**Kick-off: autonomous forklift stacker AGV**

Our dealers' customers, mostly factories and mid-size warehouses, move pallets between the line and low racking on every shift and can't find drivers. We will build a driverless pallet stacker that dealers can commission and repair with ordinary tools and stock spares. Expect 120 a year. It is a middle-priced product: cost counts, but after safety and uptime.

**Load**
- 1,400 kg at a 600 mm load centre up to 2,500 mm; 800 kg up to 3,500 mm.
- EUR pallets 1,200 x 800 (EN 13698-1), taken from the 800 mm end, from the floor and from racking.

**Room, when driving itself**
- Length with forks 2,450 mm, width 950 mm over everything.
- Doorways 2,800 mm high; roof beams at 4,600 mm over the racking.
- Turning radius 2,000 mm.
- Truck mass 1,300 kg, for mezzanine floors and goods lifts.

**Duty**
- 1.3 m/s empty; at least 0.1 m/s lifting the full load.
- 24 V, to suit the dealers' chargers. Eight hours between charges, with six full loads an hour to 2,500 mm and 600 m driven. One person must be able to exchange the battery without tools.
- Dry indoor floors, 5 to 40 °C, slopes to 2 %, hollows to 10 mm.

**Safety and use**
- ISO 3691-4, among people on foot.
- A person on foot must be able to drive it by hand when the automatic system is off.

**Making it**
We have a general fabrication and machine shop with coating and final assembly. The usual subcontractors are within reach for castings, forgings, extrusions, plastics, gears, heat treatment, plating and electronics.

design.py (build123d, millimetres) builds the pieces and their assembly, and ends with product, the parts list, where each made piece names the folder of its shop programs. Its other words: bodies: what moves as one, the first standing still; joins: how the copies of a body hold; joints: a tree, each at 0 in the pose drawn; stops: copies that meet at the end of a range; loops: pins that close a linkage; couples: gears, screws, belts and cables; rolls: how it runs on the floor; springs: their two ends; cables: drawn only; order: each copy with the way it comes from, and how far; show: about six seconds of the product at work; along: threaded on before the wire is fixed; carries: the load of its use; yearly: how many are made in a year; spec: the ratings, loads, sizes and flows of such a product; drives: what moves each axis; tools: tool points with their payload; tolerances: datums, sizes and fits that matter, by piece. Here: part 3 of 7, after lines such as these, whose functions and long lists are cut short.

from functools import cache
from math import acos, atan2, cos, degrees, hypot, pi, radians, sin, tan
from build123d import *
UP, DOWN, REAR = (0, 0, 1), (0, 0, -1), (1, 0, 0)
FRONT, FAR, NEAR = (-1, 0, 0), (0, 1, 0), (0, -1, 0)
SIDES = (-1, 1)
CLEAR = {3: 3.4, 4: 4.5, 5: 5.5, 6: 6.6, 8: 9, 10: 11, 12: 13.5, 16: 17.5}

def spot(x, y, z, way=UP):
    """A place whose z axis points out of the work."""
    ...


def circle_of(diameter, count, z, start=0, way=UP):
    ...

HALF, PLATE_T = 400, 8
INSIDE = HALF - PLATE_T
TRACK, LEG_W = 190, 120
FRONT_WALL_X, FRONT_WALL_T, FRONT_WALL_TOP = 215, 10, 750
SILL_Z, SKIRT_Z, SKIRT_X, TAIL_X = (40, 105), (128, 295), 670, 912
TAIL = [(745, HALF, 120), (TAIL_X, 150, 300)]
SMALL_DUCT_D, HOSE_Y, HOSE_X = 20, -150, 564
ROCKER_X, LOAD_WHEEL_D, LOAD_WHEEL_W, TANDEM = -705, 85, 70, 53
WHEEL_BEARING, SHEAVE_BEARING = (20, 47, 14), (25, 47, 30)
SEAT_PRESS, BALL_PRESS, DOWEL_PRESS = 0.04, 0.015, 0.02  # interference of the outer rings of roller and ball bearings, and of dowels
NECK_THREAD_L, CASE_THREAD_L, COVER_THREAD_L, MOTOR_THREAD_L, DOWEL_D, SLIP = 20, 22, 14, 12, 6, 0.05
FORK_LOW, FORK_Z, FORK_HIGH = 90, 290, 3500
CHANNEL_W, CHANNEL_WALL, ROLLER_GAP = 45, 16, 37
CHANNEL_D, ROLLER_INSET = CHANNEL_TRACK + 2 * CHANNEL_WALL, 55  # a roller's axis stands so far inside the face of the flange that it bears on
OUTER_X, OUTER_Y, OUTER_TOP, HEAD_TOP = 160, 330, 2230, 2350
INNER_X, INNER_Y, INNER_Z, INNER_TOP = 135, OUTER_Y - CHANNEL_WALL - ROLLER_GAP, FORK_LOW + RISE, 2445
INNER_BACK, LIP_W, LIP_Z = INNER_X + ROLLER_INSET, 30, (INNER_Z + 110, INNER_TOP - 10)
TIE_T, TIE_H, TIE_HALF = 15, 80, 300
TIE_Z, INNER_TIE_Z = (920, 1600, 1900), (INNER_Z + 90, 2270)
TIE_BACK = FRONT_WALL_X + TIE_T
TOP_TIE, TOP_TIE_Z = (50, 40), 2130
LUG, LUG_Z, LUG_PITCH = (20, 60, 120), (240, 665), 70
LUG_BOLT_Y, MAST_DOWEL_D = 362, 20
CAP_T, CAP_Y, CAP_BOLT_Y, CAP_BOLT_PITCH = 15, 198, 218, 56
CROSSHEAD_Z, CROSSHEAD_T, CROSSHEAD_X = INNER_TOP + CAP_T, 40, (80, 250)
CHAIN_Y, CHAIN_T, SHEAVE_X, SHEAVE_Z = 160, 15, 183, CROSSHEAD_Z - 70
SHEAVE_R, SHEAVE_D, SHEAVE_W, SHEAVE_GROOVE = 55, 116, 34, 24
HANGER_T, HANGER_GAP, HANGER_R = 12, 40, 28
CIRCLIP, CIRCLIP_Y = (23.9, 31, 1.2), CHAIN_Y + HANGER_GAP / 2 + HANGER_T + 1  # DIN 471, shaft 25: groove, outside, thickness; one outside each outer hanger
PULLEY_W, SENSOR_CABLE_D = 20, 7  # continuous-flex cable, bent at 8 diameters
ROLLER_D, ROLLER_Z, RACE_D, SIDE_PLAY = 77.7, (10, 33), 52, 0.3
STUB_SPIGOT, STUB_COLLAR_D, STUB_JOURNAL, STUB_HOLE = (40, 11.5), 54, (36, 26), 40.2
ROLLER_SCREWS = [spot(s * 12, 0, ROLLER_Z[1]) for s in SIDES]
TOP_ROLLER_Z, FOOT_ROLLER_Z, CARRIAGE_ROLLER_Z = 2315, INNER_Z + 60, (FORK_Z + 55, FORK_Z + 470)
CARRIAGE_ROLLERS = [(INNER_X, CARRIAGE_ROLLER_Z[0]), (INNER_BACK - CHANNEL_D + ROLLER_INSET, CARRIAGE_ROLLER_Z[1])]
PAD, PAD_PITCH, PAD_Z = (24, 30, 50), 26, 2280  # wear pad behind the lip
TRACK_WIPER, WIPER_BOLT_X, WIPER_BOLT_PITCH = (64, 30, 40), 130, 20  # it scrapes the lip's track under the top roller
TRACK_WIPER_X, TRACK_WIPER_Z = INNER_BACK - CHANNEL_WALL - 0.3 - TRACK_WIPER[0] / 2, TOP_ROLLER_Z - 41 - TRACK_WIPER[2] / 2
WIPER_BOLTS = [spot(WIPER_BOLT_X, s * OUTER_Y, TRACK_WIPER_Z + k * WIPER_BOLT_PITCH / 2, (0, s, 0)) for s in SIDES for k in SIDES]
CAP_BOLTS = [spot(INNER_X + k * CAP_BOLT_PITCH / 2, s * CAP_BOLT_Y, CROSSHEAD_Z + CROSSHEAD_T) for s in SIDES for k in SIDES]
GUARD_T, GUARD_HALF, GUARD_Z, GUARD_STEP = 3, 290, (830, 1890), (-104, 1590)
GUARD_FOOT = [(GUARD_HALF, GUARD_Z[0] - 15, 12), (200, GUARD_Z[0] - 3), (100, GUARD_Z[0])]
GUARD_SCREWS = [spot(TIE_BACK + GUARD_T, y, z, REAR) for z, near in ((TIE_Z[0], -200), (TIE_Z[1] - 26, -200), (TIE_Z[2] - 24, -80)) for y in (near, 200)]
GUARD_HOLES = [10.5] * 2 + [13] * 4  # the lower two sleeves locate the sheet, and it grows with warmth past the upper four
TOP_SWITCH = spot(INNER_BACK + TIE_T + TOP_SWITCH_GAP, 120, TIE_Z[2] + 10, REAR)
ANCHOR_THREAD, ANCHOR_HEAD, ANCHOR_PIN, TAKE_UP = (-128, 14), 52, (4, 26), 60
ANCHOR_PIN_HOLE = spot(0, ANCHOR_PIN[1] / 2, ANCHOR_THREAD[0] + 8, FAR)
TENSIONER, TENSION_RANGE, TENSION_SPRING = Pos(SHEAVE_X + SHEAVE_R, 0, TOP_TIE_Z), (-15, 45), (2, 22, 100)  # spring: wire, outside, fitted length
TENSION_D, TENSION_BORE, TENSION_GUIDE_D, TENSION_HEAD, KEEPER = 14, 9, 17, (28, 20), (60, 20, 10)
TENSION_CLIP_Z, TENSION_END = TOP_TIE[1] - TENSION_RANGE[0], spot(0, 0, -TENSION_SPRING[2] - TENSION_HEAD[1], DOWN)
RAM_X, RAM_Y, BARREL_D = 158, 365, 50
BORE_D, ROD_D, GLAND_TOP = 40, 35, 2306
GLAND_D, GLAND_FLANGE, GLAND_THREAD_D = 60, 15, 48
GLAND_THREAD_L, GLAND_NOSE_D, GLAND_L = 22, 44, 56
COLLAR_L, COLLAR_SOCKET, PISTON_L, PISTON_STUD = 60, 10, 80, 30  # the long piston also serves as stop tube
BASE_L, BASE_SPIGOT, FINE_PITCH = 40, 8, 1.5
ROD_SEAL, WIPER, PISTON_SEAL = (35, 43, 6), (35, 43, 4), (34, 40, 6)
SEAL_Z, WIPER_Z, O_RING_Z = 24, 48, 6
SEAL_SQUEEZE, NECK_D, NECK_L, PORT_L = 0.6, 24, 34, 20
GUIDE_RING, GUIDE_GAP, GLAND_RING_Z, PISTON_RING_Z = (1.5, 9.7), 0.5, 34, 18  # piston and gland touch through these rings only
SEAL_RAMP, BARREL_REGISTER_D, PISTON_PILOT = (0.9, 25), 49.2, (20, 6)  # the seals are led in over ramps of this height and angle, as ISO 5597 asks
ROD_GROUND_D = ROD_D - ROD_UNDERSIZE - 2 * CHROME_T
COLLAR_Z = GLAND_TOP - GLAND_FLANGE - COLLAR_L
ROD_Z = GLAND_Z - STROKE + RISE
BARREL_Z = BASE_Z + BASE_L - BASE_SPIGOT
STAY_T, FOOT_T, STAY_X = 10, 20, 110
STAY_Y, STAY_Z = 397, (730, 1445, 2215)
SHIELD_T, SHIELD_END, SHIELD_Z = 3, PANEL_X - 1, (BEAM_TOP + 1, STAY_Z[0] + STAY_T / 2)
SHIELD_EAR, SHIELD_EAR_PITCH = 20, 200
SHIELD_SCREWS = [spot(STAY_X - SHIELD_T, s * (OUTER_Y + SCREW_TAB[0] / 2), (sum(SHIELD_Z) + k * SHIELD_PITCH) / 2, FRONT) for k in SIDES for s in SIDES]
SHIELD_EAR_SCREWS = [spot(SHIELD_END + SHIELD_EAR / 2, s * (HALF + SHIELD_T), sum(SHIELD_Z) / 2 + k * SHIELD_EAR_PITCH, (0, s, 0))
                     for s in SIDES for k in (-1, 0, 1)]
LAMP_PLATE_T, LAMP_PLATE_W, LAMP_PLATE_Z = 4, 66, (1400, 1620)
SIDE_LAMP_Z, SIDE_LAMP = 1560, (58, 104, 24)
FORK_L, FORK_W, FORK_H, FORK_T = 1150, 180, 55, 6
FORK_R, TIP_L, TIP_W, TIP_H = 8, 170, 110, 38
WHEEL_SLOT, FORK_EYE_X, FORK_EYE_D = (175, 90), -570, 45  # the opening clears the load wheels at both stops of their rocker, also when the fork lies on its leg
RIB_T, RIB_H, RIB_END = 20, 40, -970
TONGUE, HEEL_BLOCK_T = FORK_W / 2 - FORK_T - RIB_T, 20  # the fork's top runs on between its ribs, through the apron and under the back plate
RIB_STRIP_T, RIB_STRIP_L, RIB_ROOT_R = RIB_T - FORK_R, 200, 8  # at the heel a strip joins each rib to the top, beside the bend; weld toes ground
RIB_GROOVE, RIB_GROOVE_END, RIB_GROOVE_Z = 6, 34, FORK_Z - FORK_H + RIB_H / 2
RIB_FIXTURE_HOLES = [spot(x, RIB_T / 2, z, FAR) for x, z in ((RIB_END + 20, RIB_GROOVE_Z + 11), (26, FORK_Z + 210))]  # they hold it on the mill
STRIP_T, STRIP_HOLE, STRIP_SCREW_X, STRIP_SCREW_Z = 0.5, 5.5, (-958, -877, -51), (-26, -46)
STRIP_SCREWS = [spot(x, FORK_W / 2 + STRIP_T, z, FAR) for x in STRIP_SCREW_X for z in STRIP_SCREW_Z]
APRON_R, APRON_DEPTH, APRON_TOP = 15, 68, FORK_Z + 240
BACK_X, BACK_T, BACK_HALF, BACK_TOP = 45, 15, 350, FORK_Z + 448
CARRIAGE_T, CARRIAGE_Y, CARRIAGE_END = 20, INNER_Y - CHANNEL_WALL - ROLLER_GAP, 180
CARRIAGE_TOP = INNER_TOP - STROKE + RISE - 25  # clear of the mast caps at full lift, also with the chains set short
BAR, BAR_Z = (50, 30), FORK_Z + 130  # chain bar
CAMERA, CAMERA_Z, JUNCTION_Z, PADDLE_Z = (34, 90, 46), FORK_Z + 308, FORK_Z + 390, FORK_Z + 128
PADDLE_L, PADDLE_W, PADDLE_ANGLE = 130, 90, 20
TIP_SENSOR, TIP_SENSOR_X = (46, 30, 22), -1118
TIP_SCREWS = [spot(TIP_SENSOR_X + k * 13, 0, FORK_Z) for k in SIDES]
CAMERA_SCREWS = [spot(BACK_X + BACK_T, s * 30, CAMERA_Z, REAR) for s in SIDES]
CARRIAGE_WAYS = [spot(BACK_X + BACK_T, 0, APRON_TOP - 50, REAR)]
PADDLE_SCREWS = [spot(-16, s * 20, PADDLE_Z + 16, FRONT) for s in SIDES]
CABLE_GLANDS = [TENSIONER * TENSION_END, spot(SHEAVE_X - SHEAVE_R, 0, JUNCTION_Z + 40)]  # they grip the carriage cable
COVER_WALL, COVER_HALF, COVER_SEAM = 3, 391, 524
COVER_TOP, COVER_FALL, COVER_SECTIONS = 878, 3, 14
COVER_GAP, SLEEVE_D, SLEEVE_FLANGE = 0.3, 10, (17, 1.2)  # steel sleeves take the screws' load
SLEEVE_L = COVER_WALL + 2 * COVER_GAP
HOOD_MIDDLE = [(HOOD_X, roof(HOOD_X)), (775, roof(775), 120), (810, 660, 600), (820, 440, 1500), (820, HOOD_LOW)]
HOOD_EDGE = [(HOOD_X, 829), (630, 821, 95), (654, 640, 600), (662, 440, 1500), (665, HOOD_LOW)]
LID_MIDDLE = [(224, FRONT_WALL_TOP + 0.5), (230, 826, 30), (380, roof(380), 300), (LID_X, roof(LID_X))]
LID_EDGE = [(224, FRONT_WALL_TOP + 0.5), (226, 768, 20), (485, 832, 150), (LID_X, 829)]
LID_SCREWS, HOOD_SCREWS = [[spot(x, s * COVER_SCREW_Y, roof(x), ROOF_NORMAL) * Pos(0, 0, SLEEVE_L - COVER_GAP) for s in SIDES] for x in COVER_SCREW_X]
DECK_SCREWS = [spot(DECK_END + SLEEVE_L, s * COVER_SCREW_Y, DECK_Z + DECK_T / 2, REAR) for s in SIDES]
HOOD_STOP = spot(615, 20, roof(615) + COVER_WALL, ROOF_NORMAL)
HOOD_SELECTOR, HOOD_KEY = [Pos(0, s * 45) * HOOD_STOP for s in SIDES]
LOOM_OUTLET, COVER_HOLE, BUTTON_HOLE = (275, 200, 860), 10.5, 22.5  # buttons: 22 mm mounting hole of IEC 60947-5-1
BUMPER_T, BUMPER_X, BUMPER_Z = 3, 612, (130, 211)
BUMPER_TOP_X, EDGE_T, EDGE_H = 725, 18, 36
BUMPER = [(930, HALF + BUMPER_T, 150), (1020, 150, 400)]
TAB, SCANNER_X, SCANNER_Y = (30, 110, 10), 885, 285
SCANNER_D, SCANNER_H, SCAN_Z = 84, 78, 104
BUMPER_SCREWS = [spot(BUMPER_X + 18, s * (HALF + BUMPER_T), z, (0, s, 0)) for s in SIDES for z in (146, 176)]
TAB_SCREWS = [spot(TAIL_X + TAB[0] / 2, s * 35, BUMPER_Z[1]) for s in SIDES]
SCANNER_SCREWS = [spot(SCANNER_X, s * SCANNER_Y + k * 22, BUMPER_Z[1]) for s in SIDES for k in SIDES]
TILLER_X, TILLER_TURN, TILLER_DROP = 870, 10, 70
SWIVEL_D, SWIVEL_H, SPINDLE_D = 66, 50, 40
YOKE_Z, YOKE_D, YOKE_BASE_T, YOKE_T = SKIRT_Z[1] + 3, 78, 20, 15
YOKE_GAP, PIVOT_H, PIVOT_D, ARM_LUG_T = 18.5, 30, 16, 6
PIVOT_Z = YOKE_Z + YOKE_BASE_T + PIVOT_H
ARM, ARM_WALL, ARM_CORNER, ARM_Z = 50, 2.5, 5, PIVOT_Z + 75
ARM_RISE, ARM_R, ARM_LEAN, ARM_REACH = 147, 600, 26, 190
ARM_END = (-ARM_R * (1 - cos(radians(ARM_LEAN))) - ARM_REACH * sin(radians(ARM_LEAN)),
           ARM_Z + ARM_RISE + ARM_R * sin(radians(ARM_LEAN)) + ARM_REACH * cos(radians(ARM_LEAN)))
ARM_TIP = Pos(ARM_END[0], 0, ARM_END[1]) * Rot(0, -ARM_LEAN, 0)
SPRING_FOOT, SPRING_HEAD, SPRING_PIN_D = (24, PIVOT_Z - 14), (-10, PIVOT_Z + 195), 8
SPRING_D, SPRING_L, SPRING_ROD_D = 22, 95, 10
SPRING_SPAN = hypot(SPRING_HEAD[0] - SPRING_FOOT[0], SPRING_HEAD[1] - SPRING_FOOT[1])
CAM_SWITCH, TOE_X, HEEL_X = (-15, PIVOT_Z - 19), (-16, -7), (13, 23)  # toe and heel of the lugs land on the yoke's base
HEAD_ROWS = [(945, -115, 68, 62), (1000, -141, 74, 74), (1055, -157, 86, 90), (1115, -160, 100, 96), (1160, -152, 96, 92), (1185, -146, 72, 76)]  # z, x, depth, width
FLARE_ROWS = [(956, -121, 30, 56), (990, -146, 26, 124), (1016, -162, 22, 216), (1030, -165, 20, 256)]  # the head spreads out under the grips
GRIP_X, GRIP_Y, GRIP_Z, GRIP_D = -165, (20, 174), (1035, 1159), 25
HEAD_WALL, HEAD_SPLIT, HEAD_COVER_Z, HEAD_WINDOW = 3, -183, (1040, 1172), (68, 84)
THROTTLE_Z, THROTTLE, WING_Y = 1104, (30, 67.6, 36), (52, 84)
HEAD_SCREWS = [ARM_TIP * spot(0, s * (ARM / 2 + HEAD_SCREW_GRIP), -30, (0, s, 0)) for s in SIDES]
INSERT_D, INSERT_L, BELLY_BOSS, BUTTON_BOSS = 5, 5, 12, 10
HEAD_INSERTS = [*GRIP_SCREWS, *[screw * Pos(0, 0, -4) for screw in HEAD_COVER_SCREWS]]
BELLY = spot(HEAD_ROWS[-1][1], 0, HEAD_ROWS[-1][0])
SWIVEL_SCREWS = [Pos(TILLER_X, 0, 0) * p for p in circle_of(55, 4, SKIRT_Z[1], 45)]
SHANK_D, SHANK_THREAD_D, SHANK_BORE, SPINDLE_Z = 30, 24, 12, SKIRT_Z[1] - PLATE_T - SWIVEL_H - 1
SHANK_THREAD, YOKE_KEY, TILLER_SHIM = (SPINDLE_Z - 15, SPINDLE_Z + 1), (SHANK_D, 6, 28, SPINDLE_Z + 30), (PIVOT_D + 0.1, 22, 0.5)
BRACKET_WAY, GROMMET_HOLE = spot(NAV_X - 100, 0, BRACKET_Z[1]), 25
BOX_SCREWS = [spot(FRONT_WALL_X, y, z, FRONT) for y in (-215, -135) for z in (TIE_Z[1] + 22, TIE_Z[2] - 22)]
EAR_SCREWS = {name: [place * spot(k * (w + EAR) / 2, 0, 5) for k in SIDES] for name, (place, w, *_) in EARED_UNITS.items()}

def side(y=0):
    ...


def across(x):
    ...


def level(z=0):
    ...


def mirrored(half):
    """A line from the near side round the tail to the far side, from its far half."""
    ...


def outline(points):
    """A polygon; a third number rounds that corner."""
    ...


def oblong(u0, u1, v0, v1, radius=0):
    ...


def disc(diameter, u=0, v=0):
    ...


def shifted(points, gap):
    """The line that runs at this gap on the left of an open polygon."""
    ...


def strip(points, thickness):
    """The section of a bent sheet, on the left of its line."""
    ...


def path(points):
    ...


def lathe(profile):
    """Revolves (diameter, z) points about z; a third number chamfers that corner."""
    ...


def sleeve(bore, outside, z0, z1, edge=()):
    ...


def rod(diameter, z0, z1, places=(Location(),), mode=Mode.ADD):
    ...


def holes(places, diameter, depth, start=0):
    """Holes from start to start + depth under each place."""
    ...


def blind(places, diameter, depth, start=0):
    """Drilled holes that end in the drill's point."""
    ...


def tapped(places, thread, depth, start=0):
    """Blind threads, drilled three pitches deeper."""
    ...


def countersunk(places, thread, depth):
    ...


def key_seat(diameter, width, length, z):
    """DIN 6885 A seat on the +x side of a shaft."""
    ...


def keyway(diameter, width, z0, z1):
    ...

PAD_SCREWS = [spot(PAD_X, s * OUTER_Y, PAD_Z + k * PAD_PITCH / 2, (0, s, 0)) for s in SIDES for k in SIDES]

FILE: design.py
@cache
def make_head_plate():
    x0, x1 = OUTER_X + ROLLER_INSET - CHANNEL_D, OUTER_X + ROLLER_INSET
    with BuildPart() as plate:
        extrude(side(OUTER_Y) * outline([(x0, OUTER_TOP), (x1, OUTER_TOP), (x1, HEAD_TOP - 35, 10), (OUTER_X, HEAD_TOP, 20), (x0, HEAD_TOP, 20)]), CHANNEL_WALL)
        holes([spot(INNER_X, OUTER_Y, TOP_ROLLER_Z, FAR)], STUB_HOLE, CHANNEL_WALL)
        holes(WIPER_BOLTS[2:], CLEAR[8], CHANNEL_WALL)
        holes(PAD_SCREWS[2:], CLEAR[6], CHANNEL_WALL)
    return plate.part


@cache
def make_wear_pad():
    with BuildPart() as pad:
        Box(*PAD)
        holes([spot(0, PAD[1] / 2, k * PAD_PITCH / 2, FAR) for k in SIDES], 6, PAD[1])
    return pad.part


@cache
def make_track_wiper():
    with BuildPart() as block:
        Box(*TRACK_WIPER)
        holes([spot(WIPER_BOLT_X - TRACK_WIPER_X, TRACK_WIPER[1] / 2, k * WIPER_BOLT_PITCH / 2, FAR) for k in SIDES], 8, TRACK_WIPER[1])
    return block.part


def tie(z):
    extrude(across(FRONT_WALL_X) * oblong(-TIE_HALF, TIE_HALF, z - TIE_H / 2, z + TIE_H / 2), TIE_T)


@cache
def make_lower_tie():
    with BuildPart() as bar:
        tie(TIE_Z[0])
        holes(GUARD_SCREWS[:2], 6, TIE_T, GUARD_T)
    return bar.part


@cache
def make_middle_tie():
    with BuildPart() as bar:
        tie(TIE_Z[1])
        holes(GUARD_SCREWS[2:4], 6, TIE_T, GUARD_T)
        holes(BOX_SCREWS[0::2], CLEAR[8], TIE_T)
    return bar.part


@cache
def make_upper_tie():
    with BuildPart() as bar:
        tie(TIE_Z[2])
        holes(GUARD_SCREWS[4:], 6, TIE_T, GUARD_T)
        holes(BOX_SCREWS[1::2], CLEAR[8], TIE_T)
        rod(12, 0, 2 * TIE_T, [TOP_SWITCH], Mode.SUBTRACT)
    return bar.part


@cache
def make_top_tie():
    depth, height = TOP_TIE
    with BuildPart() as bar:
        extrude(level(TOP_TIE_Z) * oblong(FRONT_WALL_X, FRONT_WALL_X + depth, -OUTER_Y, OUTER_Y), height)
        holes([Pos(SHEAVE_X + SHEAVE_R, s * CHAIN_Y, TOP_TIE_Z + height) for s in SIDES], CLEAR[16], height)
        holes([TENSIONER * Pos(0, 0, height)], TENSION_D + 0.5, height)
    return bar.part


@cache
def make_inner_tie():
    with BuildPart() as bar:
        Box(TIE_T, 2 * INNER_Y - 16, TIE_H)
    return bar.part


@cache
def make_mast_lug():
    thickness, width, height = LUG
    with BuildPart() as lug:
        extrude(across(FRONT_WALL_X - thickness) * oblong(OUTER_Y, OUTER_Y + width, -height / 2, height / 2), thickness)
        holes([spot(FRONT_WALL_X, LUG_BOLT_Y, k * LUG_PITCH / 2, REAR) for k in SIDES], 16, thickness)
        holes([spot(FRONT_WALL_X, LUG_BOLT_Y, 0, REAR)], MAST_DOWEL_D - DOWEL_PRESS, thickness)
    return lug.part


def stay(thickness, hole):
    radius = STAY_Y - RAM_Y
    extrude(outline([(STAY_X, OUTER_Y), (RAM_X + radius, OUTER_Y), (RAM_X + radius, STAY_Y, radius), (STAY_X, STAY_Y, 6)]), thickness / 2, both=True)
    holes([Pos(RAM_X, RAM_Y, thickness / 2)], hole, thickness)


@cache
def make_cylinder_stay():
    with BuildPart() as plate:
        stay(STAY_T, BARREL_D + 1)
    return plate.part


@cache
def make_cylinder_foot():
    with BuildPart() as plate:
        stay(FOOT_T, NECK_D + 1)
    return plate.part


@cache
def make_cylinder_shield():
    x, y, middle = STAY_X - SHIELD_T, HALF + SHIELD_T, Pos(0, 0, -sum(SHIELD_Z) / 2)
    ear = outline([(0, -SHIELD_EAR / 2), (SHIELD_EAR, -SHIELD_EAR / 2, 8), (SHIELD_EAR, SHIELD_EAR / 2, 8), (0, SHIELD_EAR / 2)])
    with BuildPart() as shield:  # it comes off to give a spanner way to the hose union
        extrude(strip([(SHIELD_END, y), (x, y, 2 * SHIELD_T + 1), (x, OUTER_Y + 1)], SHIELD_T), (SHIELD_Z[1] - SHIELD_Z[0]) / 2, both=True)
        for k in (-1, 0, 1):
            extrude(side(y) * Pos(SHIELD_END, k * SHIELD_EAR_PITCH) * ear, SHIELD_T)
        holes([middle * p for p in SHIELD_SCREWS[1::2] + SHIELD_EAR_SCREWS[3:]], CLEAR[5], SHIELD_T)
    return shield.part


LAMP_HOLES = [(RAM_X, SIDE_LAMP_Z + k * 42) for k in SIDES]


@cache
def make_lamp_plate():
    with BuildPart() as plate:
        extrude(side() * oblong(RAM_X - LAMP_PLATE_W / 2, RAM_X + LAMP_PLATE_W / 2, *LAMP_PLATE_Z, 8), LAMP_PLATE_T / 2, both=True)
        holes([spot(x, LAMP_PLATE_T / 2, z, FAR) for x, z in LAMP_HOLES], 4, LAMP_PLATE_T)
        holes([spot(RAM_X + 18, LAMP_PLATE_T / 2, SIDE_LAMP_Z, FAR)], 10, LAMP_PLATE_T)
    return plate.part


@cache
def make_mast_cap():
    with BuildPart() as cap:
        extrude(oblong(INNER_BACK - CHANNEL_D, INNER_BACK, CAP_Y, INNER_Y, 4), CAP_T / 2, both=True)
        holes([Pos(p.position.X, CAP_BOLT_Y, CAP_T / 2) for p in CAP_BOLTS[:2]], 12, CAP_T)
    return cap.part


ROD_BOLTS = [spot(RAM_X, s * RAM_Y, CROSSHEAD_Z + CROSSHEAD_T) for s in SIDES]


@cache
def make_crosshead():
    x0, x1 = CROSSHEAD_X
    with BuildPart() as head:
        extrude(level(CROSSHEAD_Z) * outline(mirrored([(x0, INNER_Y + 10, 15), (x0 + 30, STAY_Y, 15), (x1, STAY_Y, 15)])), CROSSHEAD_T)
        holes(CAP_BOLTS, CLEAR[12], CROSSHEAD_T)
        holes(ROD_BOLTS, CLEAR[16], CROSSHEAD_T)
    return head.part


@cache
def make_sheave_hanger():
    top = CROSSHEAD_Z - SHEAVE_Z
    with BuildPart() as hanger:
        extrude(side() * outline([(-HANGER_R - 14, top), (-HANGER_R, -HANGER_R, 16), (HANGER_R, -HANGER_R, 16), (HANGER_R + 14, top)]), HANGER_T / 2, both=True)
        holes([spot(0, HANGER_T / 2, 0, FAR)], SHEAVE_BEARING[0], HANGER_T)
        holes([spot(0, 0, -HANGER_R, DOWN)], 6, HANGER_R)
    return hanger.part


@cache
def make_sheave_shaft():
    d, (groove, _, thickness) = SHEAVE_BEARING[0], CIRCLIP
    end = [(d, CIRCLIP_Y), (groove, CIRCLIP_Y), (groove, CIRCLIP_Y + thickness + 0.1), (d, CIRCLIP_Y + thickness + 0.1), (d, CIRCLIP_Y + 4, 0.8), (0, CIRCLIP_Y + 4)]
    with BuildPart() as shaft:
        lathe([*[(diameter, -z, *edge) for diameter, z, *edge in end[:0:-1]], (d, -CIRCLIP_Y), *end])
    return shaft.part


@cache
def make_sheave():
    seat, width, half, groove, tread = SHEAVE_BEARING[1] - SEAT_PRESS, SHEAVE_BEARING[2], SHEAVE_W / 2, SHEAVE_GROOVE / 2, 2 * SHEAVE_R - CHAIN_T
    with BuildPart() as sheave:
        lathe([(seat - 6, -half), (SHEAVE_D, -half, 1), (SHEAVE_D, -groove), (tread, -groove), (tread, groove), (SHEAVE_D, groove), (SHEAVE_D, half, 1),
               (seat, half, 1), (seat, -width / 2), (seat - 6, -width / 2)])
    return sheave.part


@cache
def make_sheave_spacer():
    with BuildPart() as spacer:
        sleeve(SHEAVE_BEARING[0] + 0.3, 31, SHEAVE_BEARING[2] / 2, HANGER_GAP / 2 - 0.2, [0.5])
    return spacer.part


@cache
def make_cable_pulley():
    bore, half, groove, tread = SHEAVE_BEARING[0] + 0.2, PULLEY_W / 2, SENSOR_CABLE_D / 2 + 1, 2 * SHEAVE_R - SENSOR_CABLE_D
    with BuildPart() as pulley:
        lathe([(bore, -half, 0.5), (SHEAVE_D, -half, 1), (SHEAVE_D, -groove), (tread, -groove), (tread, groove), (SHEAVE_D, groove), (SHEAVE_D, half, 1),
               (bore, half, 0.5)])
    return pulley.part


PULLEY_TUBE = (30, 2)


@cache
def make_pulley_spacer():
    diameter, wall = PULLEY_TUBE
    with BuildPart() as tube:
        sleeve(diameter - 2 * wall, diameter, PULLEY_W / 2 + 0.3, CHAIN_Y - HANGER_GAP / 2 - HANGER_T - 0.2)
    return tube.part


@cache
def make_cable_keeper():
    with BuildPart() as keeper:  # it shuts the pulley's groove from above
        Box(*KEEPER, align=(Align.CENTER, Align.CENTER, Align.MAX))
    return keeper.part


def tension_sleeve_profile():
    (head, length), seat, groove = TENSION_HEAD, -TENSION_SPRING[2], TENSION_CLIP_Z + E_CLIPS[12][1] + 0.05
    return [(0, seat - length), (head, seat - length, 1), (head, seat, 1), (TENSION_GUIDE_D, seat), (TENSION_GUIDE_D, -TENSION_RANGE[1]),
            (TENSION_D, -TENSION_RANGE[1]), (TENSION_D, TENSION_CLIP_Z), (12, TENSION_CLIP_Z), (12, groove), (TENSION_D, groove),
            (TENSION_D, TENSION_CLIP_Z + 5, 0.8), (0, TENSION_CLIP_Z + 5)]


@cache
def make_tension_sleeve():
    with BuildPart() as tube:
        lathe(tension_sleeve_profile())
        blind([TENSION_END], 16 - FINE_PITCH, 15)
        holes([TENSION_END], 16, 11)
        holes([TENSION_END], TENSION_BORE, 2 * TENSION_SPRING[2])
    return tube.part


@cache
def make_tension_spring():
    wire, outside, fitted = TENSION_SPRING
    with BuildPart() as spring:
        sleeve(outside - 2 * wire, outside, 0, fitted)
    return spring.part


@cache
def make_roller_stub():
    (spigot, length), (journal, end), collar = STUB_SPIGOT, STUB_JOURNAL, ROLLER_Z[0]
    with BuildPart() as stub:
        lathe([(0, -length), (spigot, -length, 1), (spigot, 0), (STUB_COLLAR_D, 0), (STUB_COLLAR_D, collar, 1.5), (journal, collar), (journal, end, 1), (0, end)])
        holes(ROLLER_SCREWS, 5, 12, ROLLER_Z[1] - end)
    return stub.part

@cache
def make_roller_head():
    (journal, end), (z0, z1) = STUB_JOURNAL, ROLLER_Z
    with BuildPart() as head:  # its side roller is drawn as one with it
        rod(26, -5, 5, [spot(0, 0, ROLLER_GAP - SIDE_PLAY - 13, REAR)])
        split(bisect_by=level(end), keep=Keep.TOP)
        lathe([(journal + 0.04, z0, 0.5), (RACE_D, z0), (RACE_D, z1), (0, z1), (0, end), (journal + 0.04, end)])
        countersunk(ROLLER_SCREWS, 5, z1 - end)
    return head.part


@cache
def make_roller():
    with BuildPart() as roller:
        sleeve(RACE_D + 0.6, ROLLER_D, *ROLLER_Z, [1.5])
    return roller.part


@cache
def make_chain_anchor():
    tail, top = ANCHOR_THREAD
    with BuildPart() as anchor:
        lathe([(0, tail), (16, tail, 1.5), (16, top), (24, top + 4), (24, ANCHOR_HEAD, 2), (0, ANCHOR_HEAD)])
        with Locations((0, -5, ANCHOR_HEAD), (0, 5, ANCHOR_HEAD)):
            Box(30, 5, 48, mode=Mode.SUBTRACT)
        rod(6, -13, 13, [spot(0, 0, ANCHOR_HEAD - 10, FAR)])
        holes([ANCHOR_PIN_HOLE], *ANCHOR_PIN)
    return anchor.part


@cache
def make_anchor_pin():
    diameter, length = ANCHOR_PIN
    with BuildPart() as pin:
        sleeve(0.6 * diameter, diameter, -length, 0, [0.3])
    return pin.part


@cache
def make_mast_guard():
    (step_y, step_z), top = GUARD_STEP, GUARD_Z[1]
    with BuildPart() as guard:
        extrude(across(TIE_BACK) * outline([*[(-y, *rest) for y, *rest in GUARD_FOOT], *GUARD_FOOT[::-1], (GUARD_HALF, top, 12), (step_y, top, 12),
                                            (step_y, step_z, 6), (-GUARD_HALF, step_z, 12)]), GUARD_T)
        for screw, diameter in zip(GUARD_SCREWS, GUARD_HOLES):
            holes([screw], diameter, GUARD_T)
    return guard.part


# Lift cylinders: single-acting

BARREL_L, ROD_L = COLLAR_Z + COLLAR_SOCKET - BARREL_Z, CROSSHEAD_Z - ROD_Z
RAMP_L, REGISTER_L = round(SEAL_RAMP[0] / tan(radians(SEAL_RAMP[1])), 1), COLLAR_SOCKET + 0.5


@cache
def make_barrel():
    with BuildPart() as barrel:  # the bore is honed from end to end; the collar's register is ground true to it
        lathe([(BORE_D, 0), (BARREL_D, 0), (BARREL_D, BARREL_L - REGISTER_L), (BARREL_REGISTER_D, BARREL_L - REGISTER_L), (BARREL_REGISTER_D, BARREL_L),
               (BORE_D + 2 * SEAL_RAMP[0], BARREL_L), (BORE_D, BARREL_L - RAMP_L)])
    return barrel.part


NECK_THREAD_Z, VALVE_L, VALVE_STUD = 3 - FOOT_T, 30, 16


@cache
def make_cylinder_base():
    spigot, step = BORE_D - 0.2, BASE_L - BASE_SPIGOT
    relief, drilled, port_end = NECK_D - 2.3, 16 - FINE_PITCH, PORT_L - NECK_L
    with BuildPart() as base:  # the neck passes through the foot and takes a nut; the valve seals on its end: port M16 x 1.5, ISO 9974
        lathe([(16, -NECK_L), (NECK_D, -NECK_L, 1), (NECK_D, NECK_THREAD_Z), (relief, NECK_THREAD_Z), (relief, NECK_THREAD_Z + 4), (NECK_D, NECK_THREAD_Z + 4),
               (NECK_D, 0),
               (BARREL_D, 0, 1), (BARREL_D, step, 2), (spigot, step), (spigot, BASE_L, 1), (drilled, BASE_L), (drilled, port_end), (16, port_end)])
    return base.part


COLLAR_THREAD_Z, VENT = COLLAR_L - GLAND_THREAD_L, spot(GLAND_D / 2, 0, COLLAR_SOCKET + 4.5, REAR)  # the room over the piston breathes here


def collar_profile():
    socket, relief = BARREL_REGISTER_D + SLIP, GLAND_THREAD_D + 0.6
    return [(socket, 0, 0.5), (GLAND_D, 0, 1), (GLAND_D, COLLAR_L, 1), (GLAND_THREAD_D, COLLAR_L), (GLAND_THREAD_D, COLLAR_THREAD_Z), (relief, COLLAR_THREAD_Z),
            (relief, COLLAR_THREAD_Z - 4),
            (GLAND_NOSE_D, COLLAR_THREAD_Z - 4, 0.6), (GLAND_NOSE_D, COLLAR_SOCKET), (socket, COLLAR_SOCKET)]


@cache
def make_cylinder_collar():
    with BuildPart() as collar:
        lathe(collar_profile())
        holes([VENT], 5, (GLAND_D - BORE_D) / 2)
    return collar.part


@cache
def make_breather():
    with BuildPart() as breather:
        extrude(hexagon(8), 4)
        rod(5, 0, -5)
        rod(2.5, 4, -5, mode=Mode.SUBTRACT)
    return breather.part


def seal_groove(bore, diameter, z, width):
    return [(bore, z + width), (diameter, z + width), (diameter, z), (bore, z)]


GLAND_SHOULDER, O_RING = GLAND_L - GLAND_FLANGE, (40, 2)


def gland_profile():
    bore, nose, thread_z, relief, floor = ROD_D + GUIDE_GAP, GLAND_NOSE_D - 0.08, GLAND_SHOULDER - GLAND_THREAD_L, GLAND_THREAD_D - 2.3, GLAND_NOSE_D - 1.6 * O_RING[1]
    return [(bore, 0, 0.5), (nose, 0, 1), (nose, O_RING_Z), (floor, O_RING_Z), (floor, O_RING_Z + 2.8), (nose, O_RING_Z + 2.8), (nose, thread_z),
            (GLAND_THREAD_D, thread_z, 1), (GLAND_THREAD_D, GLAND_SHOULDER - 4),
            (relief, GLAND_SHOULDER - 4), (relief, GLAND_SHOULDER), (GLAND_D, GLAND_SHOULDER), (GLAND_D, GLAND_L, 1), (bore, GLAND_L, 0.5),
            *seal_groove(bore, WIPER[1], WIPER_Z, WIPER[2]), *seal_groove(bore, ROD_D + 2 * GUIDE_RING[0], GLAND_RING_Z, GUIDE_RING[1]),
            *seal_groove(bore, ROD_SEAL[1], SEAL_Z, ROD_SEAL[2])]


@cache
def make_gland():
    with BuildPart() as gland:
        lathe(gland_profile())
        blind([spot(s * GLAND_D / 2, 0, GLAND_SHOULDER + 4.5, (s, 0, 0)) for s in SIDES], 5, 5)  # for a hook spanner
    return gland.part


PISTON_SEAL_Z, PISTON_THREAD_Z, ROD_THREAD_L = 8, PISTON_L + 10, 30
ROD_THREADS = [spot(0, 0, PISTON_PILOT[1], DOWN), spot(0, 0, ROD_L)]


def piston_profile():
    d, pilot, neck = BORE_D - GUIDE_GAP, PISTON_PILOT[0] - 0.03, PISTON_L + PISTON_PILOT[1] - 0.5
    return [(0, 0), (d, 0, 1), *seal_groove(d, PISTON_SEAL[0], PISTON_SEAL_Z, PISTON_SEAL[2])[::-1],
            *seal_groove(d, BORE_D - 2 * GUIDE_RING[0], PISTON_RING_Z, GUIDE_RING[1])[::-1], (d, PISTON_L, 0.5), (pilot, PISTON_L), (pilot, neck, 0.5),
            (13, neck), (13, PISTON_THREAD_Z), (16, PISTON_THREAD_Z), (16, PISTON_L + PISTON_STUD, 1.5), (0, PISTON_L + PISTON_STUD)]


@cache
def make_piston():
    with BuildPart() as piston:
        lathe(piston_profile())
        blind(circle_of(26, 2, 0, way=DOWN), 5, 5)  # for a pin spanner
    return piston.part


@cache
def make_guide_ring(bore):
    thickness, width = GUIDE_RING
    with BuildPart() as ring:
        sleeve(bore + 0.03, bore + 2 * thickness - 0.03, 0.1, width - 0.1)
        extrude(oblong(0, bore, -1, 1), width, mode=Mode.SUBTRACT)  # slit
    return ring.part


@cache
def make_piston_rod():
    end = ROD_GROUND_D - 2 * SEAL_RAMP[0]
    with BuildPart() as bar:  # ground from end to end, then hard chrome plated and polished to Ra 0.2
        lathe([(0, 0), (end, 0), (ROD_GROUND_D, RAMP_L), (ROD_GROUND_D, ROD_L - RAMP_L), (end, ROD_L), (0, ROD_L)])
        blind([spot(0, 0, 0, DOWN)], *PISTON_PILOT)
        tapped(ROD_THREADS, 16, ROD_THREAD_L)
    return bar.part


@cache
def make_burst_valve():
    with BuildPart() as valve:
        with BuildSketch():
            RegularPolygon(12, 6, major_radius=False)
        extrude(amount=-VALVE_L)
        rod(16, 0, VALVE_STUD)
        rod(8, -VALVE_L, VALVE_STUD, mode=Mode.SUBTRACT)
    return valve.part


# Carriage: one MAG weldment

@cache
def make_fork():
    half, low, radius = FORK_W / 2, -FORK_H, FORK_R + FORK_T
    with BuildPart() as fork:
        extrude(Plane.YZ * strip([(half, low), (half, 0, radius), (-half, 0, radius), (-half, low)], FORK_T), TIP_L - FORK_L)
        extrude(oblong(0, BACK_X + BACK_T, -TONGUE, TONGUE), -FORK_T)
        with BuildSketch():
            with Locations((ROCKER_X, 0)):
                RectangleRounded(*WHEEL_SLOT, 12)
            add(disc(FORK_EYE_D, FORK_EYE_X))
        extrude(amount=-FORK_T, mode=Mode.SUBTRACT)
        holes(STRIP_SCREWS, 4, FORK_W + STRIP_T)
    return fork.part


@cache
def make_heel_block():
    with BuildPart() as block:  # it lies on the fork's tongue and leads the pull into both ribs
        extrude(oblong(PLATE_T, BACK_X, -TONGUE, TONGUE), HEEL_BLOCK_T)
    return block.part


@cache
def make_fork_tip():
    radius = FORK_R + FORK_T
    root, nose = Vector(TIP_L - FORK_L, FORK_W / 2 - radius), Vector(-FORK_L + 3, TIP_W / 2 - radius)
    along, length = (nose - root).normalized(), (nose - root).length
    outward = Vector(along.Y, -along.X)
    with BuildPart() as tip:
        bend = Plane(root, x_dir=outward, z_dir=-along)
        extrude(bend * ((disc(2 * radius, 0, -radius) - disc(2 * FORK_R, 0, -radius)) & oblong(0, radius, -radius, 0)), length, dir=along)
        wall = Plane(root + outward * FORK_R, x_dir=along, z_dir=outward)
        extrude(wall * outline([(0, -radius), (0, -FORK_H), (length, -TIP_H, 10), (length, -radius)]), FORK_T)
        mirror(about=Plane.XZ)
        extrude(outline(mirrored([(root.X, root.Y), (nose.X, nose.Y)])), -FORK_T)
        countersunk([Pos(0, 0, -FORK_Z) * p for p in TIP_SCREWS], 5, FORK_T)
    return tip.part


@cache
def make_fork_rib():
    low, top = FORK_Z - FORK_H, APRON_TOP - PLATE_T
    with BuildPart() as rib:
        extrude(side() * outline([(RIB_END, low), (BACK_X + BACK_T, low, 10), (BACK_X + BACK_T, FORK_Z), (BACK_X, FORK_Z), (BACK_X, top), (PLATE_T, top),
                                  (PLATE_T, low + RIB_H, RIB_ROOT_R), (RIB_END, low + RIB_H)]), RIB_T / 2, both=True)
    return rib.part


def grooved_rib(s):
    """The inner rib of the near or the far fork, grooved on its face toward the truck's middle."""
    add(make_fork_rib())
    with BuildSketch(side(-s * RIB_T / 2)) as groove:
        with Locations(((RIB_END + RIB_GROOVE_END) / 2, RIB_GROOVE_Z)):
            SlotCenterToCenter(RIB_GROOVE_END - RIB_END, RIB_GROOVE)
    extrude(groove.sketch, RIB_GROOVE, both=True, mode=Mode.SUBTRACT)
    holes(RIB_FIXTURE_HOLES, CLEAR[6], RIB_T)


@cache
def make_near_grooved_rib():
    with BuildPart() as rib:
        grooved_rib(-1)
    return rib.part


@cache
def make_far_grooved_rib():
    with BuildPart() as rib:
        grooved_rib(1)
    return rib.part


@cache
def make_rib_strip():
    low, top = FORK_Z - FORK_H + RIB_H, FORK_Z - FORK_T
    with BuildPart() as filler:
        extrude(side() * outline([(-RIB_STRIP_L, low), (PLATE_T, low, RIB_ROOT_R), (PLATE_T, top), (-RIB_STRIP_L, top)]), RIB_STRIP_T / 2, both=True)
    return filler.part


@cache
def make_apron():
    low, notch = FORK_Z - FORK_H, FORK_W / 2 - FORK_T
    with BuildPart() as apron:
        extrude(level(low) * strip(mirrored([(APRON_DEPTH, HALF), (0, HALF, APRON_R + PLATE_T)])[::-1], PLATE_T), APRON_TOP - low)
        for s in SIDES:
            extrude(Plane.YZ * oblong(s * TRACK - notch, s * TRACK + notch, low - 20, FORK_Z - FORK_T, 0.5), PLATE_T, mode=Mode.SUBTRACT)
            extrude(Plane.YZ * oblong(s * TRACK - TONGUE, s * TRACK + TONGUE, low, FORK_Z), PLATE_T, mode=Mode.SUBTRACT)
        holes(PADDLE_SCREWS, 5, 30)
        holes([spot(0, 0, PADDLE_Z + 16, FRONT)], 10, PLATE_T)
    return apron.part


@cache
def make_apron_cap():
    with BuildPart() as cap:
        extrude(level(APRON_TOP - PLATE_T) * outline(mirrored([(BACK_X, INSIDE), (PLATE_T, INSIDE, APRON_R + 1)])), PLATE_T)
    return cap.part


@cache
def make_back_plate():
    with BuildPart() as plate:
        extrude(across(BACK_X) * oblong(-BACK_HALF, BACK_HALF, FORK_Z, BACK_TOP, 15), BACK_T)
        holes(CAMERA_SCREWS, CLEAR[5], BACK_T)
        holes([spot(BACK_X + BACK_T, 0, CAMERA_Z, REAR)], 20, BACK_T)
        holes(CARRIAGE_WAYS, SMALL_DUCT_D, BACK_T)
        holes(EAR_SCREWS["Junction box"], 5, BACK_T, 5)
    return plate.part


@cache
def make_carriage_cheek():
    x0, low = BACK_X + BACK_T, FORK_Z + 10
    with BuildPart() as cheek:
        extrude(side() * outline([(x0, low), (CARRIAGE_END, low, 20), (CARRIAGE_END, CARRIAGE_TOP, 20), (x0 + 50, CARRIAGE_TOP, 10), (x0, BACK_TOP - 10)]),
                CARRIAGE_T / 2, both=True)
        holes([spot(x, CARRIAGE_T / 2, z, FAR) for x, z in CARRIAGE_ROLLERS], STUB_HOLE, CARRIAGE_T)
    return cheek.part


@cache
def make_chain_bar():
    depth, height = BAR
    with BuildPart() as bar:
        Box(depth, 2 * (CARRIAGE_Y - CARRIAGE_T), height, align=(Align.CENTER, Align.CENTER, Align.MIN))
        holes([Pos(0, s * CHAIN_Y, height) for s in SIDES], CLEAR[16], height)
        tapped([spot(0, 0, 0, DOWN)], 5, 14)
    return bar.part


@cache
def make_cable_tab():
    with BuildPart() as tab:
        extrude(oblong(BACK_X + BACK_T - CABLE_GLANDS[1].position.X, 15, -15, 15), -PLATE_T)
        holes([Location()], 16, PLATE_T)
    return tab.part


@cache
def make_reflective_strip():
    with BuildPart() as tape:
        extrude(side() * oblong(TIP_L - FORK_L + 2, -6, 0.5 - FORK_H, -FORK_R - FORK_T), STRIP_T / 2, both=True)
        holes([Pos(0, -FORK_W / 2, 0) * p for p in STRIP_SCREWS], STRIP_HOLE, 2 * STRIP_T)
    return tape.part


@cache
def make_tip_sensor():
    with BuildPart() as sensor:
        Box(*TIP_SENSOR, align=(Align.CENTER, Align.CENTER, Align.MAX))
        rod(14, 0, 3, [spot(-TIP_SENSOR[0] / 2, 0, -TIP_SENSOR[2] / 2, FRONT)])
        holes([Pos(p.position.X - TIP_SENSOR_X, 0) for p in TIP_SCREWS], 5, 14)
    return sensor.part


@cache
def make_pallet_camera():
    depth, width, height = CAMERA
    with BuildPart() as camera:
        extrude(Plane.YZ * oblong(-width / 2, width / 2, -height / 2, height / 2, 10), -depth)
        holes([spot(-depth, y, 0, FRONT) for y in (-26, 0, 26)], 18, 2)
        holes([spot(0, p.position.Y, 0, REAR) for p in CAMERA_SCREWS], 5, 9)
    return camera.part


PADDLE = Pos(-9, 0, PADDLE_Z)


@cache
def make_paddle_switch():
    with BuildPart() as switch:
        extrude(side() * oblong(-7, 9, -8, 24, 2), PADDLE_W / 2 - 10, both=True)
        rod(6.2, -PADDLE_W, PADDLE_W, [spot(0, 0, 0, FAR)], Mode.SUBTRACT)
        holes([PADDLE.inverse() * p for p in PADDLE_SCREWS], CLEAR[5], 16)
    return switch.part


@cache
def make_paddle():
    lean = Rot(0, PADDLE_ANGLE, 0)
    with BuildPart() as paddle:
        rod(6, -PADDLE_W / 2, PADDLE_W / 2, [spot(0, 0, 0, FAR)])
        extrude(lean * (side() * outline([(-6, -PADDLE_L, 5), (9, -PADDLE_L, 5), (9, -8), (5, 6, 3), (-6, 6, 4)])), PADDLE_W / 2, both=True)
        extrude(lean * (side() * oblong(-10, 12, -14, 10)), PADDLE_W / 2 - 9.7, both=True, mode=Mode.SUBTRACT)
        extrude(lean * (side() * oblong(-3, 12, -PADDLE_L - 1, 0)), PADDLE_W / 2 - 3, both=True, mode=Mode.SUBTRACT)
        rod(6, -PADDLE_W / 2, PADDLE_W / 2, [spot(0, 0, 0, FAR)])
    return paddle.part


# Covers and bumper

def crowned(middle, edge, y):
    """The inner line of a cover at y: it runs from the middle one to the edge one with the fourth power of y."""
    return [tuple(a + (y / COVER_HALF) ** 4 * (b - a) for a, b in zip(p, q)) for p, q in zip(middle, edge)]


def formed(middle, edge):
    """A sheet of even wall on the crowned face of its tool."""
    sections = []
    for k in range(-COVER_SECTIONS, COVER_SECTIONS + 1):
        y = k * COVER_HALF / COVER_SECTIONS
        inner, outer = crowned(middle, edge, y), []
        normals = [Vector(p[1] - q[1], q[0] - p[0]).normalized() for p, q in zip(inner, inner[1:])]
        for (x, z, *radius), a, b, before, after in zip(inner, middle, edge, [normals[0], *normals], [*normals, normals[-1]]):
            drift = (Vector(b[:2]) - Vector(a[:2])) * (4 * y ** 3 / COVER_HALF ** 4)
            first, second = [COVER_WALL * hypot(1, drift.dot(normal)) for normal in (before, after)]
            step = (before + after) * ((first + second) / 2 / (1 + before.dot(after)))
            if before.dot(after) < 0.99:
                step += (before - after) * ((first - second) / 2 / (1 - before.dot(after)))
            outer.append((x + step.X, z + step.Y, *[r + (first + second) / 2 for r in radius]))
        sections.append(side(y) * outline(inner + outer[::-1]))
    with BuildPart() as sheet:
        loft(sections)
    return sheet.part


@cache
def make_hood():
    with BuildPart() as hood:
        add(formed(HOOD_MIDDLE, HOOD_EDGE))
        holes(HOOD_SCREWS + DECK_SCREWS, COVER_HOLE, 10, -3)
        holes([HOOD_STOP, HOOD_KEY, HOOD_SELECTOR], BUTTON_HOLE, 10, -3)
    return hood.part


@cache
def lid_shell():
    return formed(LID_MIDDLE, LID_EDGE)


@cache
def loom_outlet():
    point = lid_shell().closest_points(LOOM_OUTLET)[0]
    return spot(*point, Vector(LOOM_OUTLET) - point)


@cache
def make_lid():
    with BuildPart() as lid:
        add(lid_shell())
        holes(LID_SCREWS, COVER_HOLE, 10, -3)
        holes([loom_outlet()], GROMMET_HOLE, 10, -3)
    return lid.part


@cache
def make_cover_sleeve():
    flange, thickness = SLEEVE_FLANGE
    with BuildPart() as bush:
        lathe([(6.4, -SLEEVE_L), (SLEEVE_D, -SLEEVE_L), (SLEEVE_D, 0), (flange, 0), (flange, thickness), (6.4, thickness)])
    return bush.part


BUMPER_LINE = mirrored([(BUMPER_X, HALF + BUMPER_T), *BUMPER])
EDGE_WAY = spot(BUMPER[1][0], 0, BUMPER_Z[0] + EDGE_H / 2, REAR)


@cache
def make_bumper_band():
    with BuildPart() as band:
        extrude(level(BUMPER_Z[0]) * strip(BUMPER_LINE, BUMPER_T), BUMPER_Z[1] - BUMPER_Z[0])
        holes(BUMPER_SCREWS, CLEAR[8], BUMPER_T)
        holes([EDGE_WAY], 10, BUMPER_T)
    return band.part


@cache
def make_bumper_top():
    with BuildPart() as top:
        with BuildSketch(level(BUMPER_Z[1] - BUMPER_T)):
            add(outline(shifted(mirrored([(BUMPER_TOP_X, HALF + BUMPER_T), *BUMPER]), BUMPER_T)))
            add(outline(shifted(mirrored([(BUMPER_X, HALF), *TAIL]), -1)), mode=Mode.SUBTRACT)
        extrude(amount=BUMPER_T)
        holes(TAB_SCREWS, CLEAR[8], BUMPER_T)
        holes(SCANNER_SCREWS, CLEAR[5], BUMPER_T)
    return top.part


@cache
def make_safety_edge():
    (x0, y0, _), (x1, y1, _) = BUMPER
    with BuildPart() as edge:
        extrude(level(BUMPER_Z[0]) * strip(mirrored([(x0 + 0.4 * (x1 - x0), y0 + 0.4 * (y1 - y0)), BUMPER[1]]), -EDGE_T), EDGE_H)
    return edge.part


@cache
def make_safety_scanner():
    with BuildPart() as scanner:
        lathe([(0, 0), (SCANNER_D, 0, 3), (SCANNER_D, -SCANNER_H, 3), (0, -SCANNER_H)])
        holes([Pos(0, p.position.Y + SCANNER_Y) for p in SCANNER_SCREWS[:2]], 5, 10)
    return scanner.part


@cache
def make_scanner_window():
    low = SCAN_Z - BUMPER_Z[1] + BUMPER_T
    with BuildPart() as window:
        lathe([(0, -SCANNER_H), (62, -SCANNER_H), (74, low + 3), (74, low), (0, low)])
    return window.part


# Tiller

@cache
def make_swivel_housing():
    top = SKIRT_Z[1] - PLATE_T
    with BuildPart() as housing:
        sleeve(SPINDLE_D + 0.2, SWIVEL_D, top - SWIVEL_H, top, [1])
        holes([Pos(-TILLER_X, 0, 0) * p for p in SWIVEL_SCREWS], 5, 12, PLATE_T)
    return housing.part


@cache
def make_swivel_spindle():
    with BuildPart() as spindle:
        sleeve(SHANK_D, SPINDLE_D, SPINDLE_Z, YOKE_Z, [0.5])
        keyway(*YOKE_KEY[:2], SPINDLE_Z, YOKE_Z)
    return spindle.part


def yoke_base_profile():
    (end, thread_top), shank, relief, top = SHANK_THREAD, SHANK_D - 0.04, SHANK_THREAD_D - 2.3, YOKE_Z + YOKE_BASE_T
    return [(0, end), (SHANK_THREAD_D, end, 1), (SHANK_THREAD_D, thread_top), (relief, thread_top), (relief, thread_top + 4), (shank, thread_top + 4, 0.8),
            (shank, YOKE_Z), (YOKE_D, YOKE_Z, 1), (YOKE_D, top, 0.5), (0, top)]


@cache
def make_yoke_base():
    with BuildPart() as base:
        lathe(yoke_base_profile())
        holes([Pos(0, 0, YOKE_Z + YOKE_BASE_T)], SHANK_BORE, YOKE_Z + YOKE_BASE_T - SHANK_THREAD[0])
        key_seat(*YOKE_KEY)
    return base.part


@cache
def make_yoke_cheek():
    foot = PIVOT_Z - PIVOT_H
    with BuildPart() as cheek:
        extrude(side() * outline([(-25, foot), (28, foot), (37, foot + 18, 8), (16, PIVOT_Z + 20, 14), (-20, PIVOT_Z + 20, 14)]), YOKE_T / 2, both=True)
        for (x, z), diameter in (((0, PIVOT_Z), PIVOT_D + 0.1), (SPRING_FOOT, SPRING_PIN_D - DOWEL_PRESS), (CAM_SWITCH, 8)):
            holes([spot(x, YOKE_T / 2, z, FAR)], diameter, YOKE_T)
    return cheek.part


@cache
def make_arm_lug():
    drop = radians(TILLER_DROP)
    heel = [(x * cos(drop) + PIVOT_H * sin(drop), x * sin(drop) - PIVOT_H * cos(drop)) for x in HEEL_X]
    notch = [(TOE_X[1], -18, 2), (5.5, -18, 2), (13, -25.5, 2)]  # it frees the switch from 21 to 62 degrees, the range for driving in manual mode
    top = ARM_Z - PIVOT_Z + 50
    shape = [*[(x, -PIVOT_H) for x in TOE_X], *notch, *heel, (19, 45, 20), (19, top, 5), (-19, top, 5), (-19, -10, 20)]
    with BuildPart() as lug:
        extrude(side() * outline(shape), ARM_LUG_T / 2, both=True)
        holes([spot(0, ARM_LUG_T / 2, 0, FAR)], PIVOT_D + 0.1, ARM_LUG_T)
    return lug.part


@cache
def make_tiller_arm():
    knee = ARM_Z + ARM_RISE + ARM_R * tan(radians(ARM_LEAN / 2))
    with BuildPart() as arm:
        with BuildSketch(level(ARM_Z)):
            RectangleRounded(ARM, ARM, ARM_CORNER)
            RectangleRounded(ARM - 2 * ARM_WALL, ARM - 2 * ARM_WALL, ARM_CORNER - ARM_WALL, mode=Mode.SUBTRACT)
        sweep(path=Plane.XZ * path([(0, ARM_Z), (0, knee, ARM_R), ARM_END]))
        holes([spot(SPRING_HEAD[0], ARM / 2, SPRING_HEAD[1], FAR)], SPRING_PIN_D + 0.2, ARM)
        holes(HEAD_SCREWS, CLEAR[5], 12)
    return arm.part


E_CLIPS = {6: (12, 0.7), 12: (23, 1.3)}  # DIN 6799 by groove: outside, thickness


def clevis_pin(diameter, groove, grip):
    width = E_CLIPS[groove][1] + 0.05
    lathe([(0, -3), (diameter + 6, -3, 0.8), (diameter + 6, 0), (diameter, 0), (diameter, grip), (groove, grip), (groove, grip + width),
           (diameter, grip + width), (diameter, grip + 4, 0.8), (0, grip + 4)])


PIVOT_GRIP, SPRING_GRIP = ARM + 2 * ARM_LUG_T + 0.4, ARM + 0.4


@cache
def make_tiller_pin():
    with BuildPart() as pin:
        clevis_pin(PIVOT_D, 12, PIVOT_GRIP)
    return pin.part


@cache
def make_spring_pin():
    with BuildPart() as pin:
        clevis_pin(SPRING_PIN_D, 6, SPRING_GRIP)
    return pin.part


def spring_eye(z):
    rod(15, -8, 8, [spot(0, 0, z, FAR)])
    rod(SPRING_PIN_D + 0.1, -8, 8, [spot(0, 0, z, FAR)], Mode.SUBTRACT)


@cache
def make_gas_spring():
    top = SPRING_SPAN - 12
    with BuildPart() as body:
        lathe([(SPRING_ROD_D + 0.1, top - SPRING_L), (SPRING_D, top - SPRING_L, 2), (SPRING_D, top, 2), (8, top), (8, SPRING_SPAN), (0, SPRING_SPAN),
               (0, top - 8), (SPRING_ROD_D + 0.1, top - 8)])
        spring_eye(SPRING_SPAN)
    return body.part


@cache
def make_gas_spring_rod():
    with BuildPart() as piston:
        rod(SPRING_ROD_D, 0, SPRING_SPAN - SPRING_L + 25)
        spring_eye(0)
    return piston.part


@cache
def head_body(inset=0):
    with BuildPart() as body:
        loft([level(z) * oblong(x - depth / 2 + inset, x + depth / 2 - inset, inset - width / 2, width / 2 - inset, 0.2 * width - inset)
              for z, x, depth, width in HEAD_ROWS])
    return body.part


def head_cover_room(gap):
    return across(HEAD_SPLIT) * oblong(-60, 60, HEAD_COVER_Z[0] + gap, HEAD_COVER_Z[1] - gap)


def square(half, radius):
    return oblong(-half, half, -half, half, radius)


def head_hollow():
    """The room in the head, round its sleeves, bosses and lands."""
    top, sleeve = HEAD_ROWS[-1][0], ARM / 2 + 0.3 + HEAD_WALL
    with BuildPart() as hollow:
        add(head_body(HEAD_WALL))
        split(bisect_by=level(top - HEAD_WALL), keep=Keep.BOTTOM)
        split(bisect_by=Plane(ARM_TIP * Pos(0, 0, -15)), keep=Keep.TOP)
        extrude(ARM_TIP * Pos(0, 0, HEAD_WALL) * square(sleeve, ARM_CORNER + HEAD_WALL), -40, mode=Mode.SUBTRACT)
        extrude(across(HEAD_SPLIT + HEAD_WALL) * oblong(-60, 60, HEAD_COVER_Z[0] - HEAD_WALL, top), -40, mode=Mode.SUBTRACT)
        for s in SIDES:
            rod(GRIP_D + 2.5 * HEAD_WALL, GRIP_Y[0] - HEAD_WALL, 60, [spot(GRIP_X, 0, z, (0, s, 0)) for z in GRIP_Z], Mode.SUBTRACT)
            extrude(across(HEAD_SPLIT) * oblong(s * 18, s * 60, THROTTLE_Z - 12, THROTTLE_Z + 12), THROTTLE[0] + 2 * HEAD_WALL, mode=Mode.SUBTRACT)
        holes(HEAD_INSERTS, 11, 10)
        holes([BELLY], 28, BELLY_BOSS)
    return hollow.part

@cache
def make_tiller_head():
    width, height = HEAD_WINDOW
    with BuildPart() as head:
        add(head_body())
        loft([level(z) * oblong(x - depth / 2, x + depth / 2, -span / 2, span / 2, 8) for z, x, depth, span in FLARE_ROWS])
        add(head_hollow(), mode=Mode.SUBTRACT)
        extrude(head_cover_room(0), -40, mode=Mode.SUBTRACT)
        extrude(across(HEAD_SPLIT) * oblong(-width / 2, width / 2, THROTTLE_Z - height / 2, THROTTLE_Z + height / 2 - 2, 8), HEAD_WALL + 0.5, mode=Mode.SUBTRACT)
        extrude(across(HEAD_SPLIT) * oblong(-width / 2, width / 2, THROTTLE_Z - 20, THROTTLE_Z + 20), THROTTLE[0] + 0.3, mode=Mode.SUBTRACT)
        extrude(across(HEAD_SPLIT) * oblong(-WING_Y[0], WING_Y[0], THROTTLE_Z - 5, THROTTLE_Z + 5), 11, mode=Mode.SUBTRACT)
        extrude(ARM_TIP * square(ARM / 2 + 0.3, ARM_CORNER), -120, mode=Mode.SUBTRACT)
        holes([ARM_TIP], 36, 2 * HEAD_WALL, -HEAD_WALL - 1)
        for s in SIDES:
            rod(GRIP_D + 0.4, GRIP_Y[0], GRIP_Y[1], [spot(GRIP_X, 0, z, (0, s, 0)) for z in GRIP_Z], Mode.SUBTRACT)
        holes(HEAD_SCREWS, CLEAR[5], 10)
        holes(HEAD_SCREWS, 11, 60, -60)
        holes(HEAD_INSERTS, INSERT_D, 12)
        holes([BELLY], 16.4, BELLY_BOSS)
    return head.part
